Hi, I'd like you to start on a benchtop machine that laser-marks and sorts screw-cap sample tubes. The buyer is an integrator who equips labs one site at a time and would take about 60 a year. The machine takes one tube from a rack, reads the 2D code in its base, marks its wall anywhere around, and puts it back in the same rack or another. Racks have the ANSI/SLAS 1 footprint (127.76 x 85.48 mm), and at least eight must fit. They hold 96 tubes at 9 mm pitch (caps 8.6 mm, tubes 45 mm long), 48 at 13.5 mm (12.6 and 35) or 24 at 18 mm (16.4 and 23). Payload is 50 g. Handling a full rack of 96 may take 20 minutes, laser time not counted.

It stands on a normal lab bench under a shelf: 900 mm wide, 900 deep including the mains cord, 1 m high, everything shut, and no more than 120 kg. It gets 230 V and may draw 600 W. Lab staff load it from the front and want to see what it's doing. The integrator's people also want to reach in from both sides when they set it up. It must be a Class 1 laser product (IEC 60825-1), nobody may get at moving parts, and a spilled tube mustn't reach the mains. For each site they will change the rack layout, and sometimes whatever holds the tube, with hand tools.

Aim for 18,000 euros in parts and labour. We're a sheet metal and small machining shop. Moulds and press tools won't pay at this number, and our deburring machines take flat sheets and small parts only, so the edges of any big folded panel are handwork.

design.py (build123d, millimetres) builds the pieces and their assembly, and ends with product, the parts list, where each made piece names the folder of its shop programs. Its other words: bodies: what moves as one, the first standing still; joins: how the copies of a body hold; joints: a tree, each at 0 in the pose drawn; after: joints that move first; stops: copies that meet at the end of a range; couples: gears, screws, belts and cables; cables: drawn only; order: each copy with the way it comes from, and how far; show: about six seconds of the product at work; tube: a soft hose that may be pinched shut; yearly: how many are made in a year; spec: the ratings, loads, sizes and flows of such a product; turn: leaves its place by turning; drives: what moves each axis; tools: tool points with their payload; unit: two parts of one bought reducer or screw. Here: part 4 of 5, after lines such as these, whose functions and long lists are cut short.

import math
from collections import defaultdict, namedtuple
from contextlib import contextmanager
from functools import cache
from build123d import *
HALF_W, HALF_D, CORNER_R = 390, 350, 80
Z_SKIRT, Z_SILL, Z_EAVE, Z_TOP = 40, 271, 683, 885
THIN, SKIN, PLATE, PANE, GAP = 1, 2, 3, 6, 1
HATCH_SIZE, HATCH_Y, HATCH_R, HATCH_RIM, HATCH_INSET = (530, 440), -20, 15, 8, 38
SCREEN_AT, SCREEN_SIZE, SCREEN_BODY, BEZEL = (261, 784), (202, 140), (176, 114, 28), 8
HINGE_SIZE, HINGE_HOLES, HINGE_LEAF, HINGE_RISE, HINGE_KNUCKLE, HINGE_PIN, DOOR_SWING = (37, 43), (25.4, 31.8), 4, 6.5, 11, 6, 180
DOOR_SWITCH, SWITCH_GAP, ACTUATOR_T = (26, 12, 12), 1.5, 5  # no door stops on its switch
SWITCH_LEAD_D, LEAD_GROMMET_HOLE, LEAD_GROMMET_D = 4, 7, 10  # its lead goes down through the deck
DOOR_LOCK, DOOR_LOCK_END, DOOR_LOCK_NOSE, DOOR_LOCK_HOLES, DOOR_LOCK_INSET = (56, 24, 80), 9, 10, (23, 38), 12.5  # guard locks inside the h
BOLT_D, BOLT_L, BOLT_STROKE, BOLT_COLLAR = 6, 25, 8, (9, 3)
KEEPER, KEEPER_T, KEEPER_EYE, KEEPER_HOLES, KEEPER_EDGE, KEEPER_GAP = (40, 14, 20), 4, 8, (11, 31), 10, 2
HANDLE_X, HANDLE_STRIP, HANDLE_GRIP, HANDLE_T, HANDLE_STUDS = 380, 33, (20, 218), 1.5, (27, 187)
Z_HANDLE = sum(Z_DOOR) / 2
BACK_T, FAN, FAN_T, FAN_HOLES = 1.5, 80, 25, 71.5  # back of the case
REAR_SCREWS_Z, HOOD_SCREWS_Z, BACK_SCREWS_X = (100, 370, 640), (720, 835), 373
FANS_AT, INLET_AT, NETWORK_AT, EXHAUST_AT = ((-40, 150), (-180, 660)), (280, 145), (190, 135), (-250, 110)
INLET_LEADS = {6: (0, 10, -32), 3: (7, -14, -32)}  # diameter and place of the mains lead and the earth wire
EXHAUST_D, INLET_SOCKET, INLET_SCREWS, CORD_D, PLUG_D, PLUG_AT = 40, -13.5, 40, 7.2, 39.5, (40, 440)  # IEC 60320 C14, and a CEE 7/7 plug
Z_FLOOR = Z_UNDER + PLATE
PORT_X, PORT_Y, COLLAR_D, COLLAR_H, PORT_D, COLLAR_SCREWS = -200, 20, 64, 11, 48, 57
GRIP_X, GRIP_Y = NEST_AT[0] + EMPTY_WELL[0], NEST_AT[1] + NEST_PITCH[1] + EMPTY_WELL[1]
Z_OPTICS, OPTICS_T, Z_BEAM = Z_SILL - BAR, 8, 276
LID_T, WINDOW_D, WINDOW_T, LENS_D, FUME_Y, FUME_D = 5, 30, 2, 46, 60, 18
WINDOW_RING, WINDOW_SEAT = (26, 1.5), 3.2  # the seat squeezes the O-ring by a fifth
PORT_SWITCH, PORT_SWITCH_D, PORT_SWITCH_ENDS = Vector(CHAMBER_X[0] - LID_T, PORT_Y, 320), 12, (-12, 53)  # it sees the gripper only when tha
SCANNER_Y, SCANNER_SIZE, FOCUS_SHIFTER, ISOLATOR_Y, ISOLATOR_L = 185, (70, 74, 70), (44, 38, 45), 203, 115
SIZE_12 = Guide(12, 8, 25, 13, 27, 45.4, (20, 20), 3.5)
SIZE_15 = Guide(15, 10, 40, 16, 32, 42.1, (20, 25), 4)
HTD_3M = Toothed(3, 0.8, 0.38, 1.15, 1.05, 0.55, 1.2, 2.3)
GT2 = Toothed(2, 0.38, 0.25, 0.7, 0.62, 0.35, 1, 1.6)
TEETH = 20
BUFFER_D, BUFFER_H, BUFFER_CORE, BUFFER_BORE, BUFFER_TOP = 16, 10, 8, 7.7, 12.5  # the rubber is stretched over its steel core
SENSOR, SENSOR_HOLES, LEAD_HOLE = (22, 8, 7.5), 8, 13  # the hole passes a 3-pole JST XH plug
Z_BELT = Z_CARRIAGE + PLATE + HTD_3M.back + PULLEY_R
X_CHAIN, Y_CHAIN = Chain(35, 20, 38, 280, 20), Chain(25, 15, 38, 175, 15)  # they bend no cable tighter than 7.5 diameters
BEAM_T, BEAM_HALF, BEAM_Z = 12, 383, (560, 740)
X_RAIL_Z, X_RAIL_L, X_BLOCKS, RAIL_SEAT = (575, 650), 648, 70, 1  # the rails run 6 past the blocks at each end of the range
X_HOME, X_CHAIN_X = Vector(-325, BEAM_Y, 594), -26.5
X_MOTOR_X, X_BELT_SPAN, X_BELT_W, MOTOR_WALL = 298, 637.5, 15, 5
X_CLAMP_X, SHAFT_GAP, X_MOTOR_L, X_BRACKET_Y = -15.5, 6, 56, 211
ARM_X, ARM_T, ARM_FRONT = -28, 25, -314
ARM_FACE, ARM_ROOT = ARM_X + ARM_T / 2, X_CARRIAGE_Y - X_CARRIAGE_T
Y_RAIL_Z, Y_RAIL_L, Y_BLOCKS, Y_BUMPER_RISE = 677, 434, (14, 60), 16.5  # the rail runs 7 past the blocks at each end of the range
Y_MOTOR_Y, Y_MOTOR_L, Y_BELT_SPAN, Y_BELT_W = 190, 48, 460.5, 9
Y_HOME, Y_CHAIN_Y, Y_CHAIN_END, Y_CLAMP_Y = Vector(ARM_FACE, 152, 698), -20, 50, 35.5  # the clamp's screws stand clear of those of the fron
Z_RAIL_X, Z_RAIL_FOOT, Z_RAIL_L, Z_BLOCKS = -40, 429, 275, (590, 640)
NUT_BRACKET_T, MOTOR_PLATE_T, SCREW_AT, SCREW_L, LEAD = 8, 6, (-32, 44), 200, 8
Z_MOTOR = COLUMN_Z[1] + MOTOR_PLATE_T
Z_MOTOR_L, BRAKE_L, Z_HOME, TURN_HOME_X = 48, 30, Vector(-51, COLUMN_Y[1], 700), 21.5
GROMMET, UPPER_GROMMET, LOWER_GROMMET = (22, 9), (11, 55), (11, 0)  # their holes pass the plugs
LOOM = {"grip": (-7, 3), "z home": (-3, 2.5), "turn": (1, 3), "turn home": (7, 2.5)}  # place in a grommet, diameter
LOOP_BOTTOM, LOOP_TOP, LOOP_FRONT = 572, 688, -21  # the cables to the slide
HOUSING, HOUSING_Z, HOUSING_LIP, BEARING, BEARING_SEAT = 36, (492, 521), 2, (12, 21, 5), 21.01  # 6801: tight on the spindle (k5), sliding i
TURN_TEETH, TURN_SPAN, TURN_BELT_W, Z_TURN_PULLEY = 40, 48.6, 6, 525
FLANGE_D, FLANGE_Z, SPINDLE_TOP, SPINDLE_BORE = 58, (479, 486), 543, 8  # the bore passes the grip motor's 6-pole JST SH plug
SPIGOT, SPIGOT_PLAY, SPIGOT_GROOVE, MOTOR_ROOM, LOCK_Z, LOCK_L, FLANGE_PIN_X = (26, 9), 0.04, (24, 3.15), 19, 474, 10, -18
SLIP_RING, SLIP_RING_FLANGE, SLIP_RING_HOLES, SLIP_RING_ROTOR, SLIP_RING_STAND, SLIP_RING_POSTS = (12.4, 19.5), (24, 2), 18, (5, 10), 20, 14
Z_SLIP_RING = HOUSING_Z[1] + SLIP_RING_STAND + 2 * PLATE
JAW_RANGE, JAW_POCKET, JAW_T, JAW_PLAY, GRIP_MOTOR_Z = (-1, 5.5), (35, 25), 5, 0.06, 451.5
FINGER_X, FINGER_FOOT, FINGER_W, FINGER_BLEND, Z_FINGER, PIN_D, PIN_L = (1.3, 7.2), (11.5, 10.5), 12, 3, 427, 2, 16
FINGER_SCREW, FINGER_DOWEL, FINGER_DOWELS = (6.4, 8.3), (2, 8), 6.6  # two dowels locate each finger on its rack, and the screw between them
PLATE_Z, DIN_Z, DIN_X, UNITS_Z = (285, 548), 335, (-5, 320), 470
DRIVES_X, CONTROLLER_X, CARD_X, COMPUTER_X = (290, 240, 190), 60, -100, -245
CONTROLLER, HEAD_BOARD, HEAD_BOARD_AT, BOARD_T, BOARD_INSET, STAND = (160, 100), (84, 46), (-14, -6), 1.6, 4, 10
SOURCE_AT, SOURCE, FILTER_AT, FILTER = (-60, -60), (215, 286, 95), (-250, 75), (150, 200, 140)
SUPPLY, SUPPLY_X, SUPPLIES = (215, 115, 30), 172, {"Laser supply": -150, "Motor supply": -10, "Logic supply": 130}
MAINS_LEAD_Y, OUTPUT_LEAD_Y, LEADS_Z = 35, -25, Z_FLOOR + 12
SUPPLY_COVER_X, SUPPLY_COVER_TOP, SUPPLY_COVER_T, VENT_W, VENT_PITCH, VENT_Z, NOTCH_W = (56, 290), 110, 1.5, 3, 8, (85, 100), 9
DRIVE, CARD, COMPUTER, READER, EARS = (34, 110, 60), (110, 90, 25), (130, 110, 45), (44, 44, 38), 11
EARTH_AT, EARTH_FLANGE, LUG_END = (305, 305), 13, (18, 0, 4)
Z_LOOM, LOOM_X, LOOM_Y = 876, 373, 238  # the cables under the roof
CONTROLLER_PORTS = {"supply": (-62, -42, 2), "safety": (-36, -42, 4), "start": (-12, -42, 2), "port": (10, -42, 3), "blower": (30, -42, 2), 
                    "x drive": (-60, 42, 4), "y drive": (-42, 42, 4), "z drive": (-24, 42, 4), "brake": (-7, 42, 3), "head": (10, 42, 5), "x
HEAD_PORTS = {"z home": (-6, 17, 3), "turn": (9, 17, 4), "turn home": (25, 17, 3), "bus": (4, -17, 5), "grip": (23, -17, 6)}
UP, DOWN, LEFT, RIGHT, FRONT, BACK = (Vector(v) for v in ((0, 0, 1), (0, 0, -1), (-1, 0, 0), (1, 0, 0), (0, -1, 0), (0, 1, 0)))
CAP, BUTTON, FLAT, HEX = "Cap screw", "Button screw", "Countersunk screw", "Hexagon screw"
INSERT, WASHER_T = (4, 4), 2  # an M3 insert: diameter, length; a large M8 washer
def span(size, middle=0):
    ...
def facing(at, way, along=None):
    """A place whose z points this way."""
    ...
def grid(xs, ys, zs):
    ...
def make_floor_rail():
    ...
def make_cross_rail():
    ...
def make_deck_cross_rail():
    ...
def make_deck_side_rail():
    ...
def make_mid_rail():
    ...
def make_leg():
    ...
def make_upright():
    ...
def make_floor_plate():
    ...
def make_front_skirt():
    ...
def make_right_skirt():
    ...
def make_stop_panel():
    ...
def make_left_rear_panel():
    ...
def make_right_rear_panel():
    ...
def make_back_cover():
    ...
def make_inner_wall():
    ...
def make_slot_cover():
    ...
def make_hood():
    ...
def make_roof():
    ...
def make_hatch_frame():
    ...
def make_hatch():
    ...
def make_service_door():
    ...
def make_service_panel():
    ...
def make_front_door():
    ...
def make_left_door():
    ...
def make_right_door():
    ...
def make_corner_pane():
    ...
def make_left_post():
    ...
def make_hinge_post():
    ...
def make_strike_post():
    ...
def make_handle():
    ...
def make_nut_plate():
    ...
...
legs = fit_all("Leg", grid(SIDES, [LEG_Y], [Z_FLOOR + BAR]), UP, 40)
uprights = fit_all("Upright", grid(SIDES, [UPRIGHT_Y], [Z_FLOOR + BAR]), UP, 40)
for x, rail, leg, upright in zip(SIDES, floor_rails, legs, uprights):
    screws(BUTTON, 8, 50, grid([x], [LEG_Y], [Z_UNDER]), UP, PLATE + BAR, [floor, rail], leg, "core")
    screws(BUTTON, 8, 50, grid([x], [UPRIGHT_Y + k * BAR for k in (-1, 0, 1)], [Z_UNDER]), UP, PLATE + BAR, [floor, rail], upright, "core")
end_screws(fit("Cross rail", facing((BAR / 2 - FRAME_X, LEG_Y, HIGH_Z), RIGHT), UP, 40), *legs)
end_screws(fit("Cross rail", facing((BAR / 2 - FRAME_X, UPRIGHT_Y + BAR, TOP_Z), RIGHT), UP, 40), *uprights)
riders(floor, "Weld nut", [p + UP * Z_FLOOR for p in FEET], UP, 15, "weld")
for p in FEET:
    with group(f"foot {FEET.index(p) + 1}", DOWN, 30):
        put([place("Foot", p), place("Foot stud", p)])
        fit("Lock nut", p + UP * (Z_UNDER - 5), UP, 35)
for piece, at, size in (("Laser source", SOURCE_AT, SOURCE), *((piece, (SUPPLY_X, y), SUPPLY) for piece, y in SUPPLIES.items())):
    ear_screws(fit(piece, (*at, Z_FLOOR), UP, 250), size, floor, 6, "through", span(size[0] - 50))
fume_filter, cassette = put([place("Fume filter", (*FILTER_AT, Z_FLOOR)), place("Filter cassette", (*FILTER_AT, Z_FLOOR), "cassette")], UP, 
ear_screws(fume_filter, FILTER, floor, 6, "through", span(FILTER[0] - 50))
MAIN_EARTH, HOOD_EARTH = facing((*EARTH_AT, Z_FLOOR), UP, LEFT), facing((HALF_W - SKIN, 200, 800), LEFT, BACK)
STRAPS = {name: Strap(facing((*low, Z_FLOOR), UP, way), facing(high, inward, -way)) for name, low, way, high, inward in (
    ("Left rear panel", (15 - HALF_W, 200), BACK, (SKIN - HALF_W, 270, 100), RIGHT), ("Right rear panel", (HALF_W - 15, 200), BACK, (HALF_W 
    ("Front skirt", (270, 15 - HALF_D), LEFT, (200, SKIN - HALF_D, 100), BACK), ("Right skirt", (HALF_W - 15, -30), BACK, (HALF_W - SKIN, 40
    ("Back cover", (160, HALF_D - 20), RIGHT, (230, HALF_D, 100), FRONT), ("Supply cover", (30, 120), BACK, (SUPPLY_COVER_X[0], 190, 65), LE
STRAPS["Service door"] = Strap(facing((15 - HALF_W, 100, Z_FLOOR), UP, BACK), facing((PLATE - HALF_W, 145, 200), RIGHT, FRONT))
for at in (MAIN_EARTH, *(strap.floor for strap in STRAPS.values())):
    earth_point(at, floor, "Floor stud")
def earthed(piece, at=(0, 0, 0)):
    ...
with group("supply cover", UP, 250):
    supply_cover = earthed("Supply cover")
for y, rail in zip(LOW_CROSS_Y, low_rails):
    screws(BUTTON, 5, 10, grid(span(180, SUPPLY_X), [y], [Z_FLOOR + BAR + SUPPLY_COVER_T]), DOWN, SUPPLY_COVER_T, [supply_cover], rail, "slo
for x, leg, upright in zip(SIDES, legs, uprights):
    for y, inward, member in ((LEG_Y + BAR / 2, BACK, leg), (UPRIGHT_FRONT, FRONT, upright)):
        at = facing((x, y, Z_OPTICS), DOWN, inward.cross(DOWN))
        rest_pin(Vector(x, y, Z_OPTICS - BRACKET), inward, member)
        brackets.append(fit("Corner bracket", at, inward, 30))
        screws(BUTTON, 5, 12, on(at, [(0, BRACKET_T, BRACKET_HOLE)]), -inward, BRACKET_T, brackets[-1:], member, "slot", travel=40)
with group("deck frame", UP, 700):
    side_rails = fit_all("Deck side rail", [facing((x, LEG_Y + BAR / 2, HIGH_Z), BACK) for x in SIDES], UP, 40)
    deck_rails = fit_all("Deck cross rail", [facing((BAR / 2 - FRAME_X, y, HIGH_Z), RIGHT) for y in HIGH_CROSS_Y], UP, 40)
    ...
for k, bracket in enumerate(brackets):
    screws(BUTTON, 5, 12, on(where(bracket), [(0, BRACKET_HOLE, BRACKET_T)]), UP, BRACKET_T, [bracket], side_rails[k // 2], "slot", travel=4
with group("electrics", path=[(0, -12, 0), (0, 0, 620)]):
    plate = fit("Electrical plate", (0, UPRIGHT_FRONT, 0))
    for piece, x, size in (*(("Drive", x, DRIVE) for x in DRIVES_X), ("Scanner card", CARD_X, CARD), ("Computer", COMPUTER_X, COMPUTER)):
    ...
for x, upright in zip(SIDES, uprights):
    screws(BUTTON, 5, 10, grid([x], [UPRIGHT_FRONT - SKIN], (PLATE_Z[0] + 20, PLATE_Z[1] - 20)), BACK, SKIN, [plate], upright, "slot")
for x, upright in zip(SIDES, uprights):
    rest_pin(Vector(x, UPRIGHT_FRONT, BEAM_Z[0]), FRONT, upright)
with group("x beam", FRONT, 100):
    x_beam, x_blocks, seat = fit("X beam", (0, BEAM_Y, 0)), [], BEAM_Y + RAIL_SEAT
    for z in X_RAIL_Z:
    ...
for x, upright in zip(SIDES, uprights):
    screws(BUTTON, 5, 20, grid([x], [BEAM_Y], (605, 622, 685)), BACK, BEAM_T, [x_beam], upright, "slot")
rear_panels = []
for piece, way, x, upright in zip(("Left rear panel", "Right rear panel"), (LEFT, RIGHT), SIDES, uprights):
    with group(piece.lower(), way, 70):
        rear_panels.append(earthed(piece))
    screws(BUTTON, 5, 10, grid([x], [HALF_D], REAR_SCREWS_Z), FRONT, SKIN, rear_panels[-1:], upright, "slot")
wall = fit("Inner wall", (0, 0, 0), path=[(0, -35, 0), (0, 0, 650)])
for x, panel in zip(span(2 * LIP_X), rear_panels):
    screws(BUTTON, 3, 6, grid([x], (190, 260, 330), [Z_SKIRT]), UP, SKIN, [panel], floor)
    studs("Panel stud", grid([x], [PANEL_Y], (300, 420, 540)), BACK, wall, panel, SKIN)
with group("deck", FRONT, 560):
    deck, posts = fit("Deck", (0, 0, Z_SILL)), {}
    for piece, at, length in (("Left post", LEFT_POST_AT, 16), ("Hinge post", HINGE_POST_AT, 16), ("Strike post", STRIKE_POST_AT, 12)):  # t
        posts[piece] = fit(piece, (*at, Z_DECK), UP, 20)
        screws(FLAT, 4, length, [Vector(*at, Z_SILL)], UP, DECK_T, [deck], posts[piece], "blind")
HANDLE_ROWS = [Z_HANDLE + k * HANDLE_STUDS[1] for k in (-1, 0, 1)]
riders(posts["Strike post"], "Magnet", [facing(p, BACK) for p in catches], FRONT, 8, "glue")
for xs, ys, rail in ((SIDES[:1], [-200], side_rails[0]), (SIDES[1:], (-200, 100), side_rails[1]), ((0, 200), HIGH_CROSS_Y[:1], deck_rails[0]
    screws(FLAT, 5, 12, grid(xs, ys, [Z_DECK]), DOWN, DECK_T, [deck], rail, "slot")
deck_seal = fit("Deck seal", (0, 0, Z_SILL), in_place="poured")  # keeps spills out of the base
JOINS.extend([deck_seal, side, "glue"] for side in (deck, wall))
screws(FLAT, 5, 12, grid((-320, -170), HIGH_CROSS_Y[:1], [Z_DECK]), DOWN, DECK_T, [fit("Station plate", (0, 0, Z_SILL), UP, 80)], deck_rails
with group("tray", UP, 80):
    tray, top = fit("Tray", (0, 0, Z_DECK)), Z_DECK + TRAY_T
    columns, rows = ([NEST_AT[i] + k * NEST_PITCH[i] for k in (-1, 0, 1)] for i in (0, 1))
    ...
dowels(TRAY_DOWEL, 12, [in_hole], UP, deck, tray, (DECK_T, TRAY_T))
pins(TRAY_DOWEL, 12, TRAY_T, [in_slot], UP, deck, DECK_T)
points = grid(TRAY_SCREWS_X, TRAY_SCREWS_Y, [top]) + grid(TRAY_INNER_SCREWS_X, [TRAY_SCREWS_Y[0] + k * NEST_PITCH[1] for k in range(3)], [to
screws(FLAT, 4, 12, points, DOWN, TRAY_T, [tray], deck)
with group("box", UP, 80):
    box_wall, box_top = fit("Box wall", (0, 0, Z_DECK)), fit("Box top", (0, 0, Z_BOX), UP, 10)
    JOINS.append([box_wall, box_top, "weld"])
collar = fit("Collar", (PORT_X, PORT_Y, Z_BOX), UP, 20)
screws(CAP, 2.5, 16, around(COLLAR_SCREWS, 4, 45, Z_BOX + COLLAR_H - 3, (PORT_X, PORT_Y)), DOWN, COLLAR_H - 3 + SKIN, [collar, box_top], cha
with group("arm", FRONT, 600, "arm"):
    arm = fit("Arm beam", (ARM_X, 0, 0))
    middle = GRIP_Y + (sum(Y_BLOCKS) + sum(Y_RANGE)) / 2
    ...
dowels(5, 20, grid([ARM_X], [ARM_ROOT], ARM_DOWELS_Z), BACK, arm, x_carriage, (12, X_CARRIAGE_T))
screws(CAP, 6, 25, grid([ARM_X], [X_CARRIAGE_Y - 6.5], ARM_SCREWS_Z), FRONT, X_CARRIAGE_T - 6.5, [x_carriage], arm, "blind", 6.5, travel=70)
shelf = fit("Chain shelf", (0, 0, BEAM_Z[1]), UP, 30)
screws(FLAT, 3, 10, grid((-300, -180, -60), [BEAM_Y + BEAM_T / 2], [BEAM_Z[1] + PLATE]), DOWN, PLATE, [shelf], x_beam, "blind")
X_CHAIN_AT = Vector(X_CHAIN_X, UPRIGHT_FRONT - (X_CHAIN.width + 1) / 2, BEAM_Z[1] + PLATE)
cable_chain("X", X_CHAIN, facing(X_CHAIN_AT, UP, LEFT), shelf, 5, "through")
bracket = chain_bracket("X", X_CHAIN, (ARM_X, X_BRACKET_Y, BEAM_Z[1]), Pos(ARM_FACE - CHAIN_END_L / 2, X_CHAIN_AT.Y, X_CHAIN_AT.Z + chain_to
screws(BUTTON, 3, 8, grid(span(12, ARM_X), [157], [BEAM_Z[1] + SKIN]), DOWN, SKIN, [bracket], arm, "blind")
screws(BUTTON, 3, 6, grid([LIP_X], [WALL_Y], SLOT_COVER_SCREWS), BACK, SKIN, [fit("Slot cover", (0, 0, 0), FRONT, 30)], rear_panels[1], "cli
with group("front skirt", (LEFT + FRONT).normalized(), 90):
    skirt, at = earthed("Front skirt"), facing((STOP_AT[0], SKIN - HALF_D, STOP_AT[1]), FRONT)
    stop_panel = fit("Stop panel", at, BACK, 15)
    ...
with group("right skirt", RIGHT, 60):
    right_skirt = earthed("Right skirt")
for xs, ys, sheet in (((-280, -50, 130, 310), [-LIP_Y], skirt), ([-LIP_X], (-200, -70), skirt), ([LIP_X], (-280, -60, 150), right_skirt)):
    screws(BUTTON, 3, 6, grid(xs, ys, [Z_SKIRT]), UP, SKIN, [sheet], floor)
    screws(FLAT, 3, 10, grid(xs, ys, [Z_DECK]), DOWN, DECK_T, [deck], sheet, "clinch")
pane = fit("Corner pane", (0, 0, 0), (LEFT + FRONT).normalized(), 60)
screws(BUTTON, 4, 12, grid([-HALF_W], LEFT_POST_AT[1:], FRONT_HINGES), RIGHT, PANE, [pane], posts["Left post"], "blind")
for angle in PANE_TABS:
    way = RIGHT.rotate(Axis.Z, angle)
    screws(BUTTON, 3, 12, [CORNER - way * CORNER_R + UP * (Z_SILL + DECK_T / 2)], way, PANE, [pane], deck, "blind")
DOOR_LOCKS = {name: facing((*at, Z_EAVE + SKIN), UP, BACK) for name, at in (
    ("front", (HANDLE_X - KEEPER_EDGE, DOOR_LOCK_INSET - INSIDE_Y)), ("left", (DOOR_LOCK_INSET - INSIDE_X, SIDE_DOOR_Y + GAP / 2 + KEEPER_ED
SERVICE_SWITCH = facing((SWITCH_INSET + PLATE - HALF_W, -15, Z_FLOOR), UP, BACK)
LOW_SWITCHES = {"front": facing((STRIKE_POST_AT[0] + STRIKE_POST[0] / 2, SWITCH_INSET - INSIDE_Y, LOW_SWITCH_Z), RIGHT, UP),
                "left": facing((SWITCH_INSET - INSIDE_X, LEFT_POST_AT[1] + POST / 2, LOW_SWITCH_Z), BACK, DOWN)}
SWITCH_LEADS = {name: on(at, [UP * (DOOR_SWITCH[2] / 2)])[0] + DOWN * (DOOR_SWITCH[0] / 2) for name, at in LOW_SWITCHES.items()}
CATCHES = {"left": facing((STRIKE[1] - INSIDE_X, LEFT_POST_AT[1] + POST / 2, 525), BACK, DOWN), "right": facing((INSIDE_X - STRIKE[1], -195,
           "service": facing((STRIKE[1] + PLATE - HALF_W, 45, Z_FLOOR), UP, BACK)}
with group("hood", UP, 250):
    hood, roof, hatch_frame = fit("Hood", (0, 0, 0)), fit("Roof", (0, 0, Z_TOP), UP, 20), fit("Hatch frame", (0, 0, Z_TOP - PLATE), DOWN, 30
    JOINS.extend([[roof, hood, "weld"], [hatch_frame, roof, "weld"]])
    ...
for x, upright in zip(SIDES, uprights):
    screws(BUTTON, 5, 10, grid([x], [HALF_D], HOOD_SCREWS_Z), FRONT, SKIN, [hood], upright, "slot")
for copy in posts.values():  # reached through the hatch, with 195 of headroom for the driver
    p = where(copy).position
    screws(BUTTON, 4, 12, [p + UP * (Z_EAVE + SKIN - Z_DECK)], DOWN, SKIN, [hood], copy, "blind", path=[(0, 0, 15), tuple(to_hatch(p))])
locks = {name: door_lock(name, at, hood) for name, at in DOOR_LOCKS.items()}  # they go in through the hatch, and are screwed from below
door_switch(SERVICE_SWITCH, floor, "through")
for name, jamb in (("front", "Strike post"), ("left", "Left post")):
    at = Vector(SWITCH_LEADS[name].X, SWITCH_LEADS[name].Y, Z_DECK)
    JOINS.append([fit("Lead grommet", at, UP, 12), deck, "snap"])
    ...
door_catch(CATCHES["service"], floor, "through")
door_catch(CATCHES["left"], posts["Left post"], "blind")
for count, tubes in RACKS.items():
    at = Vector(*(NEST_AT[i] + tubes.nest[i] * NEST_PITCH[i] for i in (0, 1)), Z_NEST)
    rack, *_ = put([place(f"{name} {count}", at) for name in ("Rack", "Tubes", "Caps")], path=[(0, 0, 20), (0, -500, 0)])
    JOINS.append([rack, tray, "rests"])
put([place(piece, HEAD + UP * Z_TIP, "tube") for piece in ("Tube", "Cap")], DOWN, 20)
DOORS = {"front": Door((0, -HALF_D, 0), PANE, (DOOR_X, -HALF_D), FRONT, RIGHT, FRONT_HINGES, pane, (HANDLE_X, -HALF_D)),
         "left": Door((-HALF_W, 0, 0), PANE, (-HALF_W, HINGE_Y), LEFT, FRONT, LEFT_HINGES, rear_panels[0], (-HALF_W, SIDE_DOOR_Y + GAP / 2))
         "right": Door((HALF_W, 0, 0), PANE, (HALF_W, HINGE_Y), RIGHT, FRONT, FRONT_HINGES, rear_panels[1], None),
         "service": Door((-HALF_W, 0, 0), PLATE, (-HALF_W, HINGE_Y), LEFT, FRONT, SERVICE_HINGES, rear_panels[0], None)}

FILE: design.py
for name, door in DOORS.items():
    body, out = f"{name} door", door.out
    unlocked = {"aside": {locks[name][0]: tuple(UP * BOLT_STROKE)}} if name in locks else {}  # by the lock's hand release
    with group(body, out, 40, body, **unlocked):
        leaf = (earthed if name == "service" else fit)(body.capitalize(), door.origin)
        if name in CATCHES:
            JOINS.append([fit("Strike plate", CATCHES[name], -out, 10), leaf, "glue"])
        if door.handle:
            at = facing((*door.handle, Z_HANDLE), out, door.toward)
            points = on(at, grid([-HANDLE_STUDS[0]], [z - Z_HANDLE for z in HANDLE_ROWS], [0]))
            handle = fit("Handle", at, out, 20)
            studs("Handle stud", points, -out, handle, leaf, PANE, "Flange nut")
        if name in locks:
            at = facing(DOOR_LOCKS[name].position + out * DOOR_LOCK_INSET + DOWN * (SKIN + KEEPER_GAP), -out, DOWN)
            keeper, points = fit("Keeper", at, -out, 15), on(at, grid(KEEPER_HOLES, [0], [-PANE]))
            if door.handle:
                studs("Keeper stud", points, -out, handle, leaf, PANE, "Flange nut", KEEPER_T)
            else:
                bolts(BUTTON, 4, 16, points, -out, PANE + KEEPER_T, [leaf, keeper])
        if name in LOW_SWITCHES:
            JOINS.append([fit("Door magnet", LOW_SWITCHES[name], -out, 10), leaf, "glue"])
        if name == "service":
            JOINS.append([fit("Door magnet", SERVICE_SWITCH, -out, 10), leaf, "glue"])
            JOINS.append([fit("Service panel", (PLATE - HALF_W, 0, 0), RIGHT, 10), leaf, "weld"])
        bases = []
        for z in door.heights:
            at = facing((*door.hinge, z), out, door.toward)
            base, half = put([place("Hinge base", at, "frame"), place("Hinge leaf", at)], out, 20)
            bases.append(base)
            if door.thickness == PANE:
                screws(FLAT, 4, 14, hinge_holes(half, 1), -out, HINGE_LEAF + PANE, [half, leaf], fit("Nut plate", at * Pos(HINGE_HOLES[0] / 2, 0, -PANE), -out, 8))
            else:
                screws(FLAT, 4, 10, hinge_holes(half, 1), -out, HINGE_LEAF, [half], leaf, "clinch", sheet=door.thickness)
    for base in bases:
        if door.jamb == pane:
            screws(FLAT, 4, 20, hinge_holes(base, -1), -out, HINGE_LEAF + PANE, [base, pane], posts["Hinge post"], "blind")
        else:
            screws(FLAT, 4, 10, hinge_holes(base, -1), -out, HINGE_LEAF, [base], door.jamb, "clinch")
(xs, ys), (inner_xs, inner_ys) = ([span(size - 2 * inset, middle) for size, middle in zip(HATCH_SIZE, (0, HATCH_Y))] for inset in (HATCH_RIM, HATCH_INSET))
points = grid([*inner_xs, 0], ys, [Z_TOP]) + grid(xs, [*inner_ys, HATCH_Y], [Z_TOP])
screws(FLAT, 3, 6, points, DOWN, PLATE, [fit("Hatch", (0, 0, Z_TOP), UP, 20)], hatch_frame)
with group("back cover", BACK, 60):
    back_cover, outside = earthed("Back cover"), HALF_D + BACK_T
    for x, z in FANS_AT:
        bolts(BUTTON, 4, 30, grid(span(FAN_HOLES, x), [outside], span(FAN_HOLES, z)), FRONT, BACK_T + FAN_T, [back_cover, fit("Fan", facing((x, HALF_D, z), FRONT), FRONT, 20)])
    spigot = fit("Exhaust spigot", facing((EXHAUST_AT[0], HALF_D, EXHAUST_AT[1]), FRONT), FRONT, 20)
    bolts(BUTTON, 3, 8, grid(span(EXHAUST_D + 22, EXHAUST_AT[0]), [outside], EXHAUST_AT[1:]), FRONT, BACK_T + 3, [back_cover, spigot])
    for piece, (x, z), kind, holes in (("Mains inlet", INLET_AT, FLAT, grid(span(INLET_SCREWS), [0], [3])), ("Network socket", NETWORK_AT, BUTTON, grid([0], span(32), [3]))):
        at = facing((x, outside, z), BACK, LEFT)
        bolts(kind, 3, 8, on(at, holes), FRONT, 3 + BACK_T, [fit(piece, at, BACK, 40), back_cover])
    JOINS.append([fit("Inlet boot", where("Mains inlet-1"), FRONT, 30), "Mains inlet-1", "press"])
for x, panel in zip(span(2 * BACK_SCREWS_X), rear_panels):  # these screws hold nothing but the cover, and their nuts are fast in the lips
    for sheet, heights in ((panel, REAR_SCREWS_Z), (hood, HOOD_SCREWS_Z)):
        screws(BUTTON, 4, 8, grid([x], [outside], heights), FRONT, BACK_T, [back_cover], sheet, "clinch")
JOINS.append([fit("Cord connector", where("Mains inlet-1"), BACK, 20), "Mains inlet-1", "press"])  # held by its contacts on the inlet's pins
fit("Mains plug", facing((*PLUG_AT, PLUG_D / 2), RIGHT), UP, 20)


def order(steps):
    """The steps of the build sheet, each piece with its riders as a group of its own."""
    done = []
    for step in steps:
        if "group" in step:
            done.append({**step, "steps": order(step["steps"])})
            continue
        hosts = [copy for copy in step["put"] if copy in RIDERS]
        for host in hosts:
            done.append({"group": f"{host} prepared", "steps": [{"put": [host]}, *({"put": copies, "from": way, "travel": travel} for (way, travel), copies in RIDERS[host].items())]})
        done.append({**step, "put": [f"@{copy} prepared" if copy in hosts else copy for copy in step["put"]]})
    return done


def copies(piece, part):
    return [at * part for at in PLACES[piece]]


# ================================================================ Cables
def X(value, **more):
    return {0: value, **more}


def Y(value, **more):
    return {1: value, **more}


def Z(value, **more):
    return {2: value, **more}


def cable(d, start, *legs, finish="black rubber", body="frame", r=None):
    """A cable from start through these legs, each to a new coordinate. A leg's "r" is the radius of the corner before it, and from its "on" the cable lies on that body."""
    corners = [Vector(start)]
    for leg in legs:
        corners.append(Vector(*(leg.get(i, c) for i, c in enumerate(corners[-1]))))
    ways = [(b - a).normalized() for a, b in zip(corners, corners[1:])]
    through = [(body, corners[0], ways[0])]
    for corner, before, after, leg in zip(corners[1:], ways, ways[1:], legs[1:]):
        reach = leg.get("r", r or 3.3 * d) * math.tan(math.radians(before.get_angle(after)) / 2)
        through.append((body, corner - before * reach, before))
        body = leg.get("on", body)
        through.append((body, corner + after * reach, after))
    through.append((legs[-1].get("ends_on", body), corners[-1], ways[-1]))
    return {"d": d, "finish": finish, "through": [[b, tuple(p), tuple(w)] for (b, p, w), last in zip(through, [None, *through]) if not last or (p - last[1]).length > 0.5]}


def port(name):
    board, ports = ("Controller board", CONTROLLER_PORTS) if name in CONTROLLER_PORTS else ("Head board", HEAD_PORTS)
    return on(PLACES[board][0], [(*ports[name][:2], BOARD_T)])[0]


def to_controller(name):
    p = port(name)
    return Z(p.Z), Y(p.Y)


def x_chain(y, layer):
    """Up from the electrics, over the beam and through the X chain, in its outer (1) or inner (-1) layer."""
    r, middle = X_CHAIN.radius + 3.5 * layer, X_CHAIN_AT.Z + X_CHAIN.height / 2 + X_CHAIN.radius
    return Z(middle - r), Y(y), X((X_CHAIN_X + ARM_FACE - X_CHAIN.length) / 2 - r), Z(middle + r, r=r), {**X(ARM_FACE + 19 + (y - 230)), "r": r, "on": "arm"}


def y_chain(lane, turn):
    """Down to the top of the arm and through the Y chain, as far as y = turn on the head."""
    r, low = Y_CHAIN.radius, BEAM_Z[1] + Y_CHAIN.height / 2
    return X(ARM_X + lane), Z(low), Y((Y_CHAIN_Y + GRIP_Y + Y_CHAIN_END - Y_CHAIN.length) / 2 - r), Z(low + 2 * r, r=r), Y(turn, r=r, on="head")


def in_grommet(grommet, name, **more):
    return X(GRIP_X + grommet[0] + LOOM[name][0]) | Y(GRIP_Y + grommet[1], **more)


def z_loop(name, height, x=None):
    """Down through the motor plate, in one U of 9 diameters' radius that rolls with the stroke, up through the nut bracket, and over to the front of the slide."""
    r, lane = (UPPER_GROMMET[1] - LOWER_GROMMET[1]) / 2, LOWER_GROMMET[0] + LOOM[name][0]
    return Z(height), in_grommet(UPPER_GROMMET, name), Z(LOOP_BOTTOM), in_grommet(LOWER_GROMMET, name, r=r), Z(LOOP_TOP, r=r, on="slide"), X(GRIP_X + (x or lane)) | Y(GRIP_Y + LOOP_FRONT)


def lug(at):
    return on(at, [LUG_END])[0]


def earth_strap(strap):
    """From the floor up to a cover; the two lugs point at each other."""
    low, high, way = lug(strap.floor), lug(strap.cover), strap.floor.x_axis.direction
    bend = low + way * ((high - low).dot(way) / 2)
    return cable(3, low, *(dict(enumerate(p)) for p in (bend, high - way * (high - bend).dot(way), high)), finish=GREEN)


DIN_LOW, DIN_HIGH, UNIT_LOW, UNIT_HIGH = *span(70, DIN_Z), *span(DRIVE[1], UNITS_Z)
SOURCE_BACK = SOURCE_AT[1] + SOURCE[1] / 2
MAINS_IN, OUTPUT = ({name: Vector(SUPPLY_X + SUPPLY[0] / 2, y + lead, LEADS_Z) for name, y in SUPPLIES.items()} for lead in (MAINS_LEAD_Y, OUTPUT_LEAD_Y))  # each supply's terminals
INLET_MAINS, INLET_EARTH = on(where("Mains inlet-1"), INLET_LEADS.values())
LOCK_LEADS = {name: on(at, [(DOOR_LOCK[0] / 2, 0, DOOR_LOCK[2])])[0] for name, at in DOOR_LOCKS.items()}
GREY, GREEN = "grey rubber", "green rubber"  # signals; power runs in black. But for the earth wires, each cable is a sheath round all the cores of its unit
CABLES = [
    # Mains and earth
    cable(CORD_D, on(where("Cord connector-1"), [(0, INLET_SOCKET, 55)])[0], Y(PLUG_AT[1]), Z(CORD_D / 2), X(PLUG_AT[0] + 140), X(PLUG_AT[0] + 80) | Z(PLUG_D / 2), X(PLUG_AT[0] + 62)),
    cable(6, INLET_MAINS, Y(294), Z(DIN_LOW)),
    cable(3, INLET_EARTH, Y(EARTH_AT[1]), Z(lug(MAIN_EARTH).Z), X(lug(MAIN_EARTH).X), finish=GREEN),
    *(earth_strap(strap) for name, strap in STRAPS.items() if name != "Service door"),
    cable(3, lug(STRAPS["Service door"].floor), Y(168), Z(226), Y(70), Z(200) | X(lug(STRAPS["Service door"].cover).X, on="service door"), Y(lug(STRAPS["Service door"].cover).Y), finish=GREEN),
    cable(3, lug(HOOD_EARTH), Y(245), X(318), Y(335), Z(385), X(302) | Y(280), Z(DIN_HIGH), finish=GREEN),
    *(cable(6, start, *first, Y(MAINS_IN[name].Y), Z(LEADS_Z), X(MAINS_IN[name].X)) for name, start, *first in (
        ("Laser supply", (303, 272, DIN_LOW), Z(130)), ("Motor supply", (195, 272, DIN_LOW), Z(120), X(303)), ("Logic supply", (303, 290, DIN_LOW), Z(110)))),
    cable(6, (290, 272, DIN_LOW), Z(277), X(240), Z(DIN_LOW)),
    cable(6, (236, 272, DIN_HIGH), Z(392), X(190), Z(DIN_HIGH)),
    # 24 V and 36 V
    cable(5, OUTPUT["Logic supply"], X(316), Z(150), Y(235), X(142), Y(272), Z(DIN_LOW)),
    cable(5, OUTPUT["Motor supply"], X(323), Z(162), Y(228), X(156), Y(272), Z(DIN_LOW)),
    cable(5, OUTPUT["Laser supply"], X(316), Z(SUPPLY_COVER_TOP + 10), X(SOURCE_AT[0] + SOURCE[0] / 2)),
    *(cable(4, (158, y, DIN_HIGH), Z(398), X(x + 8), Z(UNIT_LOW)) for x, y in zip(DRIVES_X, (298, 290, 282))),
    cable(4, (152, 298, DIN_HIGH), Z(port("supply").Z), X(port("supply").X), Y(port("supply").Y)),
    cable(4, (142, 290, DIN_HIGH), Z(388), X(-200), Z(UNIT_LOW)),
    cable(4, (142, 276, DIN_HIGH), Z(388), X(-60), Z(UNITS_Z - CARD[1] / 2)),
    cable(3, (156, 267, DIN_HIGH), Z(384), X(100), Z(DIN_HIGH)),
    # Stop circuit and buttons
    cable(3, SWITCHES[1] + BACK * 44, Y(-250), X(68), Y(266), Z(DIN_LOW), finish=GREY),
    cable(3, SWITCHES[3] + BACK * 44, Y(-258), X(76), Y(266), Z(DIN_LOW), finish=GREY),
    cable(4, LOCK_LEADS["front"], Z(800), X(LOOM_X + 7) | Z(840), Z(Z_LOOM), Y(LOOM_Y + 14), X(266), Y(288), Z(279), X(98), Z(DIN_LOW), finish=GREY),
    cable(4, LOCK_LEADS["right"], Z(Z_LOOM), Y(LOOM_Y + 8), X(260), Y(282), Z(285), X(104), Z(DIN_LOW), finish=GREY),
    cable(4, LOCK_LEADS["left"], Z(Z_LOOM), Y(LOOM_Y + 8), X(-320), Y(290), Z(285), X(66), Z(DIN_LOW), finish=GREY),
    cable(4, on(SERVICE_SWITCH, [(-DOOR_SWITCH[0] / 2, 0, 6)])[0], Y(-55), Z(195), X(84), Y(266), Z(DIN_LOW), finish=GREY),
    cable(SWITCH_LEAD_D, SWITCH_LEADS["front"], Z(205), Y(-280), X(100), Y(266), Z(DIN_LOW), finish=GREY),
    cable(SWITCH_LEAD_D, SWITCH_LEADS["left"], Z(200), X(100), Y(274), Z(DIN_LOW), finish=GREY),
    cable(4, (100, 315, DIN_Z + 22), Z(385), X(180), Z(DIN_Z + 22), finish=GREY),  # coil and mirror contact of each contactor
    cable(4, (92, 315, DIN_Z + 22), Z(392), X(225), Z(DIN_Z + 22), finish=GREY),
    *(cable(4, (84 - 8 * k, 308, DIN_Z + 22), Z(391 + 5 * k), X(x - 8), Z(UNIT_LOW), finish=GREY) for k, x in enumerate(DRIVES_X)),  # quick stop and both STO channels of each drive
    cable(4, (-210, 285, UNIT_LOW), Z(394), X(76), Z(DIN_HIGH), finish=GREY),  # the request to unlock
    cable(3, (port("safety").X, 298, DIN_HIGH), *to_controller("safety"), finish=GREY),
    cable(3, SWITCHES[0] + BACK * 44, Y(-262), Z(166), X(92), Y(266), Z(DIN_LOW), finish=GREY),
    cable(3, SWITCHES[2] + BACK * 44, Y(-270), Z(155), X(port("start").X), Y(335), *to_controller("start"), finish=GREY),
    # Laser interlock: the port switch and two outputs of the safety controller into the safety relay, and its contacts to the source
    cable(4, PORT_SWITCH + LEFT * PORT_SWITCH_ENDS[1], X(-306), Y(60), Z(215), Y(308), X(45), Z(250), Y(298) | Z(275), Z(DIN_LOW), finish=GREY),
    cable(3, (70, 267, DIN_HIGH), Z(384), X(45), Z(DIN_HIGH), finish=GREY),
    cable(3, (30, 298, DIN_LOW), Z(120), Y(SOURCE_BACK), finish=GREY),
    cable(3, (port("port").X, 298, DIN_HIGH), *to_controller("port"), finish=GREY),
    # Blower and fans
    cable(3, (-200, FILTER_AT[1] + FILTER[1] / 2, 160), Y(320), X(port("blower").X), Z(200), Y(335) | Z(225), *to_controller("blower")),
    cable(3, (-20, 343, FANS_AT[0][1] + FAN / 2), Z(240), X(port("fan 1").X), *to_controller("fan 1")),
    cable(3, (FANS_AT[1][0], 340, FANS_AT[1][1] - FAN / 2), Z(570), X(port("fan 2").X), *to_controller("fan 2")),
    # Computer, screen, laser and reader
    cable(4, port("computer"), Y(295), Z(548), X(-200), Z(UNIT_HIGH), finish=GREY),
    cable(6, (-260, 285, UNIT_HIGH), Z(Z_LOOM), Y(LOOM_Y), X(LOOM_X - 7), Y(-290), Z(SCREEN_AT[1]), X(300), Y(SCREEN_BODY[2] - HALF_D)),
    cable(5, (-225, 280, UNIT_LOW), Z(230), X(NETWORK_AT[0]), Z(NETWORK_AT[1]), Y(HALF_D + BACK_T - 24), finish="blue rubber"),
    cable(4, (COMPUTER_X + COMPUTER[0] / 2, 272, 480), X(CARD_X - CARD[0] / 2), finish=GREY),
    cable(4, (-270, 268, UNIT_LOW), Z(205), Y(PORT_Y), X(PORT_X - READER[0] / 2), finish=GREY),
    cable(6, (-140, 279, UNITS_Z - CARD[1] / 2), Z(278), Y(200), X(PORT_X + SCANNER_SIZE[0] / 2), finish=GREY),
    cable(6, (-100, 268, UNITS_Z - CARD[1] / 2), Z(110), Y(SOURCE_BACK), finish=GREY),
    cable(7, (-60, SOURCE_BACK, 100), Y(ISOLATOR_Y), Z(535), X(PORT_X), Z(Z_OPTICS + SCANNER_SIZE[2] + FOCUS_SHIFTER[2] + ISOLATOR_L), finish="stainless steel", r=60),  # armoured fibre
    cable(22, (PORT_X, FUME_Y, Z_OPTICS - OPTICS_T - 25), Z(Z_FLOOR + FILTER[2]), finish=GREY),  # fume hose
    cable(EXHAUST_D, (EXHAUST_AT[0], FILTER_AT[1] + FILTER[1] / 2, EXHAUST_AT[1]), Y(HALF_D - 25), finish=GREY),  # exhaust hose
    # Step and direction, and the X axis
    *(cable(4, port(f"{axis} drive"), Y(y), Z(545), X(x - 10), Z(UNIT_HIGH), finish=GREY) for axis, x, y in zip("xyz", DRIVES_X, (296, 304, 312))),
    cable(5, (X_MOTOR_X, 301, UNIT_HIGH), Z(Z_BELT - NEMA_23.side / 2 - 5)),
    cable(4, (X_MOTOR_X, 313, UNIT_HIGH), Z(Z_BELT - 23), finish=GREY),
    cable(2.5, X_HOME + (SENSOR[0] / 2, -SENSOR[2] / 2, 0), X(X_HOME.X + 28), Y(305), X(port("x home").X), *to_controller("x home"), finish=GREY),
    # Through the X chain to the arm
    cable(5, (246, 275, UNIT_HIGH), *x_chain(230, 1), Y(195), X(ARM_X - 34.5), Z(Z_BELT + NEMA_17.side / 2 + 5)),
    cable(4, (238, 275, UNIT_HIGH), *x_chain(237, 1), Y(Y_MOTOR_Y - 2), X(ARM_X - 50), Z(Z_BELT + 18), finish=GREY),
    cable(2.5, port("y home"), Y(290), *x_chain(247, -1), Y(191), X(ARM_X - 21), Z(745), Y(Y_HOME.Y - 22), Z(Y_HOME.Z), X(ARM_FACE + SENSOR[2] / 2), Y(Y_HOME.Y - SENSOR[0] / 2), finish=GREY),
    # Through both chains to the head
    cable(5, (198, 282, UNIT_HIGH), *x_chain(244, 1), Y(181), *y_chain(-6, 113), X(GRIP_X + 22.5), Y(GRIP_Y + SCREW_AT[1]) | Z(Z_MOTOR + Z_MOTOR_L - 6), X(GRIP_X + SCREW_AT[0] + NEMA_17.side / 2 + 5)),
    cable(4, (190, 282, UNIT_HIGH), *x_chain(251, 1), Y(175), *y_chain(-1, 108), X(GRIP_X + SCREW_AT[0]), Y(GRIP_Y + SCREW_AT[1] + 18), finish=GREY),
    cable(3, port("brake"), Y(290), *x_chain(232, -1), Y(205), *y_chain(3, 104), Z(800), X(GRIP_X + SCREW_AT[0]), Y(GRIP_Y + SCREW_AT[1] + 20)),
    cable(4.5, port("head"), Y(290), *x_chain(240, -1), Y(198), *y_chain(7, 97), Z(770), X(GRIP_X + 24), Y(port("bus").Y), X(port("bus").X), Z(port("bus").Z), finish="blue rubber"),
    # In the head
    cable(LOOM["z home"][1], HEAD + Z_HOME + (0, SENSOR[2] / 2, SENSOR[0] / 2), Z(720), X(GRIP_X + UPPER_GROMMET[0] + LOOM["z home"][0]), Y(GRIP_Y + UPPER_GROMMET[1]), Z(769), Y(GRIP_Y + 30),
          X(port("z home").X) | Y(port("z home").Y), Z(port("z home").Z), finish=GREY, body="head"),
    cable(LOOM["turn"][1], port("turn"), *z_loop("turn", 759), Z(556), X(GRIP_X + 26) | Y(GRIP_Y + 40), Z(495), Y(GRIP_Y + 65), X(GRIP_X + 7), body="head"),
    cable(LOOM["turn home"][1], port("turn home"), *z_loop("turn home", 756, TURN_HOME_X), Z(528), Y(GRIP_Y - SENSOR[0] / 2), finish=GREY, body="head"),

    cable(LOOM["grip"][1], port("grip"), *z_loop("grip", 764), Z(578), X(GRIP_X) | Y(GRIP_Y), Z(Z_SLIP_RING + SLIP_RING[1]), body="head"),
    cable(LOOM["grip"][1], HEAD + UP * (Z_SLIP_RING - SLIP_RING_ROTOR[1]), Z(GRIP_MOTOR_Z + 32), body="spindle"),
]


if __name__ == "__main__":
    assembly = Compound(children=[
        *copies("Floor plate", make_floor_plate()),  # Floor plate
        *copies("Floor rail", make_floor_rail()),  # Floor rail
        *copies("Cross rail", make_cross_rail()),  # Cross rail
        *copies("Leg", make_leg()),  # Leg
        *copies("Upright", make_upright()),  # Upright
        *copies("Deck side rail", make_deck_side_rail()),  # Deck side rail
        *copies("Deck cross rail", make_deck_cross_rail()),  # Deck cross rail
        *copies("Mid rail", make_mid_rail()),  # Mid rail
        *copies("Optics plate", make_optics_plate()),  # Optics plate
        *copies("Chamber", make_chamber()),  # Chamber
        *copies("Beam stop", make_beam_stop()),  # Beam stop
        *copies("Chamber lid", make_chamber_lid()),  # Chamber lid
        *copies("Air baffle", make_air_baffle()),  # Air baffle
        *copies("Electrical plate", make_electrical_plate()),  # Electrical plate
        *copies("Supply cover", make_supply_cover()),  # Supply cover
        *copies("Controller board", make_controller_board()),  # Controller board
        *copies("X beam", make_x_beam()),  # X beam
        *copies("X end stop", make_x_end_stop()),  # X end stop
        *copies("Tension slide", make_tension_slide()),  # Tension slide
        *copies("Left rear panel", make_left_rear_panel()),  # Left rear panel
        *copies("Right rear panel", make_right_rear_panel()),  # Right rear panel
        *copies("Inner wall", make_inner_wall()),  # Inner wall
        *copies("Deck", make_deck()),  # Deck
        *copies("Left post", make_left_post()),  # Left post
        *copies("Hinge post", make_hinge_post()),  # Hinge post
        *copies("Strike post", make_strike_post()),  # Strike post
        *copies("Station plate", make_station_plate()),  # Station plate
        *copies("Tray", make_tray()),  # Tray
        *copies("Locator", make_locator()),  # Locator
        *copies("Box wall", make_box_wall()),  # Box wall
        *copies("Box top", make_box_top()),  # Box top
        *copies("Collar", make_collar()),  # Collar
        *copies("Arm beam", make_arm_beam()),  # Arm beam
        *copies("Y end stop", make_y_end_stop()),  # Y end stop
        *copies("X carriage", make_x_carriage()),  # X carriage
        *copies("Arm side", make_arm_side()),  # Arm side
        *copies("Arm cover", make_arm_cover()),  # Arm cover
        *copies("Y carriage", make_y_carriage()),  # Y carriage
        *copies("Y clamp base", make_y_clamp_base()),  # Y clamp base
        *copies("Y belt clamp", make_y_belt_clamp()),  # Y belt clamp
        *copies("Z column", make_z_column()),  # Z column
        *copies("Z slide", make_z_slide()),  # Z slide
        *copies("Nut bracket", make_nut_bracket()),  # Nut bracket
        *copies("Z motor plate", make_z_motor_plate()),  # Z motor plate
        *copies("Head board", make_head_board()),  # Head board
        *copies("Spindle housing", make_spindle_housing()),  # Spindle housing
        *copies("Bearing spacer", make_bearing_spacer()),  # Bearing spacer
        *copies("Inner spacer", make_inner_spacer()),  # Inner spacer
        *copies("Gripper body", make_gripper_body()),  # Gripper body
        *copies("Pinion", make_pinion()),  # Pinion
        *copies("Jaw rack", make_jaw_rack()),  # Jaw rack
        *copies("Gripper cover", make_gripper_cover()),  # Gripper cover
        *copies("Finger", make_finger()),  # Finger
        *copies("Spindle", make_spindle()),  # Spindle
        *copies("Turn plate", make_turn_plate()),  # Turn plate
        *copies("Slip ring plate", make_slip_ring_plate()),  # Slip ring plate
        *copies("Spindle spacer", make_spindle_spacer()),  # Spindle spacer
        *copies("Head cover", make_head_cover()),  # Head cover
        *copies("Head back", make_head_back()),  # Head back
        *copies("Y chain bracket", make_y_chain_bracket()),  # Y chain bracket
        *copies("X clamp base", make_x_clamp_base()),  # X clamp base
        *copies("X belt clamp", make_x_belt_clamp()),  # X belt clamp
        *copies("Chain shelf", make_chain_shelf()),  # Chain shelf
        *copies("X chain bracket", make_x_chain_bracket()),  # X chain bracket
        *copies("Slot cover", make_slot_cover()),  # Slot cover
        *copies("Front skirt", make_front_skirt()),  # Front skirt
        *copies("Stop panel", make_stop_panel()),  # Stop panel
        *copies("Right skirt", make_right_skirt()),  # Right skirt
        *copies("Corner pane", make_corner_pane()),  # Corner pane
        *copies("Hood", make_hood()),  # Hood
        *copies("Roof", make_roof()),  # Roof
        *copies("Hatch frame", make_hatch_frame()),  # Hatch frame
        *copies("Front door", make_front_door()),  # Front door
        *copies("Handle", make_handle()),  # Handle
        *copies("Nut plate", make_nut_plate()),  # Nut plate
        *copies("Left door", make_left_door()),  # Left door
        *copies("Right door", make_right_door()),  # Right door
        *copies("Service door", make_service_door()),  # Service door
        *copies("Service panel", make_service_panel()),  # Service panel
        *copies("Hatch", make_hatch()),  # Hatch
        *copies("Back cover", make_back_cover()),  # Back cover
        *copies("Large washer", make_sleeve(24, 8.4, WASHER_T)),  # Large washer
        *copies("Slot nut", make_slot_nut()),  # Slot nut
        *copies("Weld nut", make_nut(10, 16, 8.4)),  # Weld nut
        *copies("Foot", make_foot()),  # Foot
        *copies("Foot stud", make_foot_stud()),  # Foot stud
        *copies("Lock nut", make_nut(10, 16, 5)),  # Lock nut
        *copies("Laser source", cased("Laser source", SOURCE, fins=12, feet=EARS)),  # Laser source
        *copies("Fume filter", make_fume_filter()),  # Fume filter
        *copies("Filter cassette", make_filter_cassette()),  # Filter cassette
        *copies("Laser supply", cased("Laser supply", SUPPLY, fins=14, feet=EARS)),  # Laser supply
        *copies("Motor supply", cased("Motor supply", SUPPLY, fins=14, feet=EARS)),  # Motor supply
        *copies("Logic supply", cased("Logic supply", SUPPLY, fins=14, feet=EARS)),  # Logic supply
        *copies("Floor stud", make_stud(8, EARTH_FLANGE)),  # Floor stud
        *copies("Toothed washer", make_sleeve(8, 4.3, 0.5)),  # Toothed washer
        *copies("Earth lug", make_earth_lug()),  # Earth lug
        *copies("Nut M4", make_nut(4, 7, 3.2)),  # Nut M4
        *copies("Corner bracket", make_corner_bracket()),  # Corner bracket
        *copies("Port switch", make_port_switch()),  # Port switch
        *copies("Scanner", make_scanner()),  # Scanner
        *copies("Window seal", make_o_ring(*WINDOW_RING)),  # Window seal
        *copies("Window", make_pin(WINDOW_D, WINDOW_T, 0.2)),  # Window
        *copies("Code reader", cased("Code reader", READER, feet=EARS)),  # Code reader
        *copies("Hose spigot", make_spigot("Hose spigot", FUME_D + 4)),  # Hose spigot
        *copies("Drive", cased("Drive", DRIVE, feet=EARS)),  # Drive
        *copies("Clinch nut M4", make_clinch_nut(4)),  # Clinch nut M4
        *copies("Scanner card", cased("Scanner card", CARD, feet=EARS)),  # Scanner card
        *copies("Computer", cased("Computer", COMPUTER, fins=12, feet=EARS)),  # Computer
        *copies("Spacer 10", make_sleeve(6, 3.2, 10)),  # Spacer 10
        *copies("Clinch nut M3", make_clinch_nut(3)),  # Clinch nut M3
        *copies("DIN rail", make_din_rail()),  # DIN rail
        *copies("Mains terminals", make_din_unit("Mains terminals")),  # Mains terminals
        *copies("Contactor", make_din_unit("Contactor")),  # Contactor
        *copies("Supply terminals", make_din_unit("Supply terminals")),  # Supply terminals
        *copies("Safety controller", make_din_unit("Safety controller")),  # Safety controller
        *copies("Safety relay", make_din_unit("Safety relay")),  # Safety relay
        *copies("X rail", make_rail(SIZE_12, X_RAIL_L)),  # X rail
        *copies("X block", make_guide_block(SIZE_12)),  # X block
        *copies("Buffer sleeve", make_sleeve(BUFFER_CORE, 5.3, BUFFER_H)),  # Buffer sleeve
        *copies("Buffer", make_buffer()),  # Buffer
        *copies("Bumper", make_bumper()),  # Bumper
        *copies("Bumper stud", make_bumper_stud()),  # Bumper stud
        *copies("Home switch", make_home_switch()),  # Home switch
        *copies("X motor", make_stepper("X motor", NEMA_23, X_MOTOR_L, 8)),  # X motor
        *copies("X motor shaft", make_motor_shaft(8, 32)),  # X motor shaft
        *copies("X encoder", make_encoder(46)),  # X encoder
        *copies("X pulley", make_pulley(HTD_3M, TEETH, X_BELT_W, 8, 18, groove_phase(HTD_3M, (TEETH, TEETH), X_BELT_SPAN, False))),  # X pulley
        *copies("Set screw", make_set_screw(5)),  # Set screw
        *copies("Set screw M3x10", make_set_screw(LOCK_L)),  # Set screw M3x10
        *copies("X idler core", make_idler_core(X_BELT_W)),  # X idler core
        *copies("X idler", make_pulley(HTD_3M, TEETH, X_BELT_W, 10.1, 0, groove_phase(HTD_3M, (TEETH, TEETH), X_BELT_SPAN, True))),  # X idler
        *copies("Earth stud", make_stud(8, EARTH_FLANGE)),  # Earth stud
        *copies("Panel stud", make_stud(8)),  # Panel stud
        *copies("Serrated nut", make_flange_nut()),  # Serrated nut
        *copies("Magnet", make_pin(6, 3, 0.15)),  # Magnet
        *copies("Insert", make_insert()),  # Insert
        *copies("Deck seal", make_deck_seal()),  # Deck seal
        *copies("Dowel 5x12", make_pin(5, 12, 0.5)),  # Dowel 5x12
        *copies("Dowel 5x20", make_pin(5, 20, 0.5)),  # Dowel 5x20
        *copies("Dowel 5x30", make_pin(5, 30, 0.5)),  # Dowel 5x30
        *copies("Y rail", make_rail(SIZE_15, Y_RAIL_L)),  # Y rail
        *copies("Y block", make_guide_block(SIZE_15)),  # Y block
        *copies("Y motor", make_stepper("Y motor", NEMA_17, Y_MOTOR_L, 5)),  # Y motor
        *copies("Y motor shaft", make_motor_shaft(5, 24)),  # Y motor shaft
        *copies("Y encoder", make_encoder(36)),  # Y encoder
        *copies("Y pulley", make_pulley(HTD_3M, TEETH, Y_BELT_W, 5, 16, groove_phase(HTD_3M, (TEETH, TEETH), Y_BELT_SPAN, False))),  # Y pulley
        *copies("Y idler core", make_idler_core(Y_BELT_W)),  # Y idler core
        *copies("Y idler", make_pulley(HTD_3M, TEETH, Y_BELT_W, 10.1, 0, groove_phase(HTD_3M, (TEETH, TEETH), Y_BELT_SPAN, True))),  # Y idler
        *copies("Spacer 15", make_sleeve(6, 3.2, 15)),  # Spacer 15
        *copies("Spacer 20", make_sleeve(6, 3.2, SLIP_RING_STAND)),  # Spacer 20
        *copies("Y belt", make_belt(HTD_3M, (TEETH, TEETH), Y_BELT_SPAN, Y_BELT_W)),  # Y belt
        *copies("Z rail", make_rail(SIZE_12, Z_RAIL_L)),  # Z rail
        *copies("Z block", make_guide_block(SIZE_12)),  # Z block
        *copies("Lower grommet", make_grommet(NUT_BRACKET_T)),  # Lower grommet
        *copies("Upper grommet", make_grommet(MOTOR_PLATE_T)),  # Upper grommet
        *copies("Z motor", make_stepper("Z motor", NEMA_17, Z_MOTOR_L, 8)),  # Z motor
        *copies("Lead screw", make_motor_shaft(8, SCREW_L, flat=False)),  # Lead screw
        *copies("Lead nut", make_lead_nut()),  # Lead nut
        *copies("Z brake", make_brake()),  # Z brake
        *copies("Z encoder", make_encoder(36)),  # Z encoder
        *copies("Bearing outer ring", make_sleeve(BEARING[1], 15.4, BEARING[2])),  # Bearing outer ring
        *copies("Bearing inner ring", make_sleeve(14.9, BEARING[0], BEARING[2])),  # Bearing inner ring
        *copies("Grip motor", make_grip_motor()),  # Grip motor
        *copies("Grip shaft", make_grip_shaft()),  # Grip shaft
        *copies("Slip ring", make_slip_ring()),  # Slip ring
        *copies("Slip ring rotor", make_slip_ring_rotor()),  # Slip ring rotor
        *copies("Slip ring sleeve", make_sleeve(SPINDLE_BORE + 0.3, SLIP_RING_ROTOR[0], 6)),  # Slip ring sleeve
        *copies("Grip pin", make_pin(PIN_D, PIN_L, 0.2)),  # Grip pin
        *copies("Spindle pulley", make_pulley(GT2, TURN_TEETH, TURN_BELT_W, BEARING[0], 24, groove_phase(GT2, (TEETH, TURN_TEETH), TURN_SPAN, True) - 90, hub_first=True)),  # Spindle pulley
        *copies("Turn motor", make_stepper("Turn motor", NEMA_11, 32, 5)),  # Turn motor
        *copies("Turn motor shaft", make_motor_shaft(5, 20)),  # Turn motor shaft
        *copies("Turn pulley", make_pulley(GT2, TEETH, TURN_BELT_W, 5, 16, groove_phase(GT2, (TEETH, TURN_TEETH), TURN_SPAN, False) - 90, hub_first=True)),  # Turn pulley
        *copies("Turn belt", make_belt(GT2, (TEETH, TURN_TEETH), TURN_SPAN, TURN_BELT_W)),  # Turn belt
        *copies("Dowel 3x12", make_pin(3, 12, 0.3)),  # Dowel 3x12
        *copies("Dowel 3x8", make_pin(3, 8, 0.3)),  # Dowel 3x8
        *copies("Dowel 2x8", make_pin(*FINGER_DOWEL, 0.2)),  # Dowel 2x8
        *copies("Y chain", make_chain(Y_CHAIN, Y_CHAIN_Y - GRIP_Y - Y_CHAIN_END)),  # Y chain
        *copies("Y chain end", make_chain_end("Y chain end", Y_CHAIN)),  # Y chain end
        *copies("X belt", make_belt(HTD_3M, (TEETH, TEETH), X_BELT_SPAN, X_BELT_W)),  # X belt
        *copies("X chain", make_chain(X_CHAIN, X_CHAIN_X - ARM_FACE)),  # X chain
        *copies("X chain end", make_chain_end("X chain end", X_CHAIN)),  # X chain end
        *copies("Stop guard", make_stop_guard()),  # Stop guard
        *copies("Push button", make_push_button()),  # Push button
        *copies("Stop button", make_stop_button()),  # Stop button
        *copies("Key switch", make_key_switch()),  # Key switch
        *copies("Contact block", make_contact_block()),  # Contact block
        *copies("Cable clip", make_cable_clip()),  # Cable clip
        *copies("Screen", make_screen()),  # Screen
        *copies("Door switch", make_door_switch()),  # Door switch
        *copies("Door lock", make_door_lock()),  # Door lock
        *copies("Lock bolt", make_lock_bolt()),  # Lock bolt
        *copies("Keeper", make_keeper()),  # Keeper
        *copies("Rack 96", make_rack(96)),  # Rack 96
        *copies("Tubes 96", rack_full(make_tube(96), 96)),  # Tubes 96
        *copies("Caps 96", rack_full(make_cap(96), 96)),  # Caps 96
        *copies("Rack 48", make_rack(48)),  # Rack 48
        *copies("Tubes 48", rack_full(make_tube(48), 48)),  # Tubes 48
        *copies("Caps 48", rack_full(make_cap(48), 48)),  # Caps 48
        *copies("Rack 24", make_rack(24)),  # Rack 24
        *copies("Tubes 24", rack_full(make_tube(24), 24)),  # Tubes 24
        *copies("Caps 24", rack_full(make_cap(24), 24)),  # Caps 24
        *copies("Tube", make_tube(96)),  # Tube
        *copies("Cap", make_cap(96)),  # Cap
        *copies("Door magnet", make_door_magnet()),  # Door magnet
        *copies("Lead grommet", make_lead_grommet()),  # Lead grommet
        *copies("Catch", make_catch()),  # Catch
        *copies("Strike plate", make_strike_plate()),  # Strike plate
        *copies("Handle stud", make_stud(12)),  # Handle stud
        *copies("Keeper stud", make_stud(16)),  # Keeper stud
        *copies("Flange nut", make_flange_nut()),  # Flange nut
        *copies("Hinge base", hinge_leaf(-1)),  # Hinge base
        *copies("Hinge leaf", hinge_leaf(1)),  # Hinge leaf
        *copies("Fan", make_fan()),  # Fan
        *copies("Exhaust spigot", make_spigot("Exhaust spigot", EXHAUST_D)),  # Exhaust spigot
        *copies("Nut M3", make_nut(3, 5.5, 2.4)),  # Nut M3
        *copies("Mains inlet", make_inlet()),  # Mains inlet
        *copies("Inlet boot", make_inlet_boot()),  # Inlet boot
        *copies("Network socket", make_network_socket()),  # Network socket
        *copies("Cord connector", make_cord_connector()),  # Cord connector
        *copies("Mains plug", make_mains_plug()),  # Mains plug
        *copies("Button screw M3x5", make_screw(BUTTON, 3, 5)),  # Button screw M3x5
        *copies("Button screw M3x6", make_screw(BUTTON, 3, 6)),  # Button screw M3x6
        *copies("Button screw M3x8", make_screw(BUTTON, 3, 8)),  # Button screw M3x8
        *copies("Button screw M3x12", make_screw(BUTTON, 3, 12)),  # Button screw M3x12
        *copies("Button screw M3x16", make_screw(BUTTON, 3, 16)),  # Button screw M3x16
        *copies("Button screw M3x25", make_screw(BUTTON, 3, 25)),  # Button screw M3x25
        *copies("Button screw M4x6", make_screw(BUTTON, 4, 6)),  # Button screw M4x6
        *copies("Button screw M4x8", make_screw(BUTTON, 4, 8)),  # Button screw M4x8
        *copies("Button screw M4x10", make_screw(BUTTON, 4, 10)),  # Button screw M4x10
        *copies("Button screw M4x12", make_screw(BUTTON, 4, 12)),  # Button screw M4x12
        *copies("Button screw M4x16", make_screw(BUTTON, 4, 16)),  # Button screw M4x16
        *copies("Button screw M4x30", make_screw(BUTTON, 4, 30)),  # Button screw M4x30
        *copies("Button screw M5x10", make_screw(BUTTON, 5, 10)),  # Button screw M5x10
        *copies("Button screw M5x12", make_screw(BUTTON, 5, 12)),  # Button screw M5x12
        *copies("Button screw M5x16", make_screw(BUTTON, 5, 16)),  # Button screw M5x16
        *copies("Button screw M5x20", make_screw(BUTTON, 5, 20)),  # Button screw M5x20
        *copies("Button screw M8x45", make_screw(BUTTON, 8, 45)),  # Button screw M8x45
        *copies("Button screw M8x50", make_screw(BUTTON, 8, 50)),  # Button screw M8x50
        *copies("Cap screw M1.6x4", make_screw(CAP, 1.6, 4)),  # Cap screw M1.6x4
        *copies("Cap screw M2x8", make_screw(CAP, 2, 8)),  # Cap screw M2x8
        *copies("Cap screw M2x5", make_screw(CAP, 2, 5)),  # Cap screw M2x5
        *copies("Cap screw M2.5x5", make_screw(CAP, 2.5, 5)),  # Cap screw M2.5x5
        *copies("Cap screw M2.5x10", make_screw(CAP, 2.5, 10)),  # Cap screw M2.5x10
        *copies("Cap screw M2.5x12", make_screw(CAP, 2.5, 12)),  # Cap screw M2.5x12
        *copies("Cap screw M2.5x16", make_screw(CAP, 2.5, 16)),  # Cap screw M2.5x16
        *copies("Cap screw M3x8", make_screw(CAP, 3, 8)),  # Cap screw M3x8
        *copies("Cap screw M3x10", make_screw(CAP, 3, 10)),  # Cap screw M3x10
        *copies("Cap screw M3x12", make_screw(CAP, 3, 12)),  # Cap screw M3x12
        *copies("Cap screw M3x16", make_screw(CAP, 3, 16)),  # Cap screw M3x16
        *copies("Cap screw M3x30", make_screw(CAP, 3, 30)),  # Cap screw M3x30
        *copies("Cap screw M3x35", make_screw(CAP, 3, 35)),  # Cap screw M3x35
        *copies("Cap screw M4x10", make_screw(CAP, 4, 10)),  # Cap screw M4x10
        *copies("Cap screw M4x12", make_screw(CAP, 4, 12)),  # Cap screw M4x12
        *copies("Cap screw M4x16", make_screw(CAP, 4, 16)),  # Cap screw M4x16
        *copies("Cap screw M4x20", make_screw(CAP, 4, 20)),  # Cap screw M4x20
        *copies("Cap screw M4x30", make_screw(CAP, 4, 30)),  # Cap screw M4x30
        *copies("Cap screw M5x20", make_screw(CAP, 5, 20)),  # Cap screw M5x20
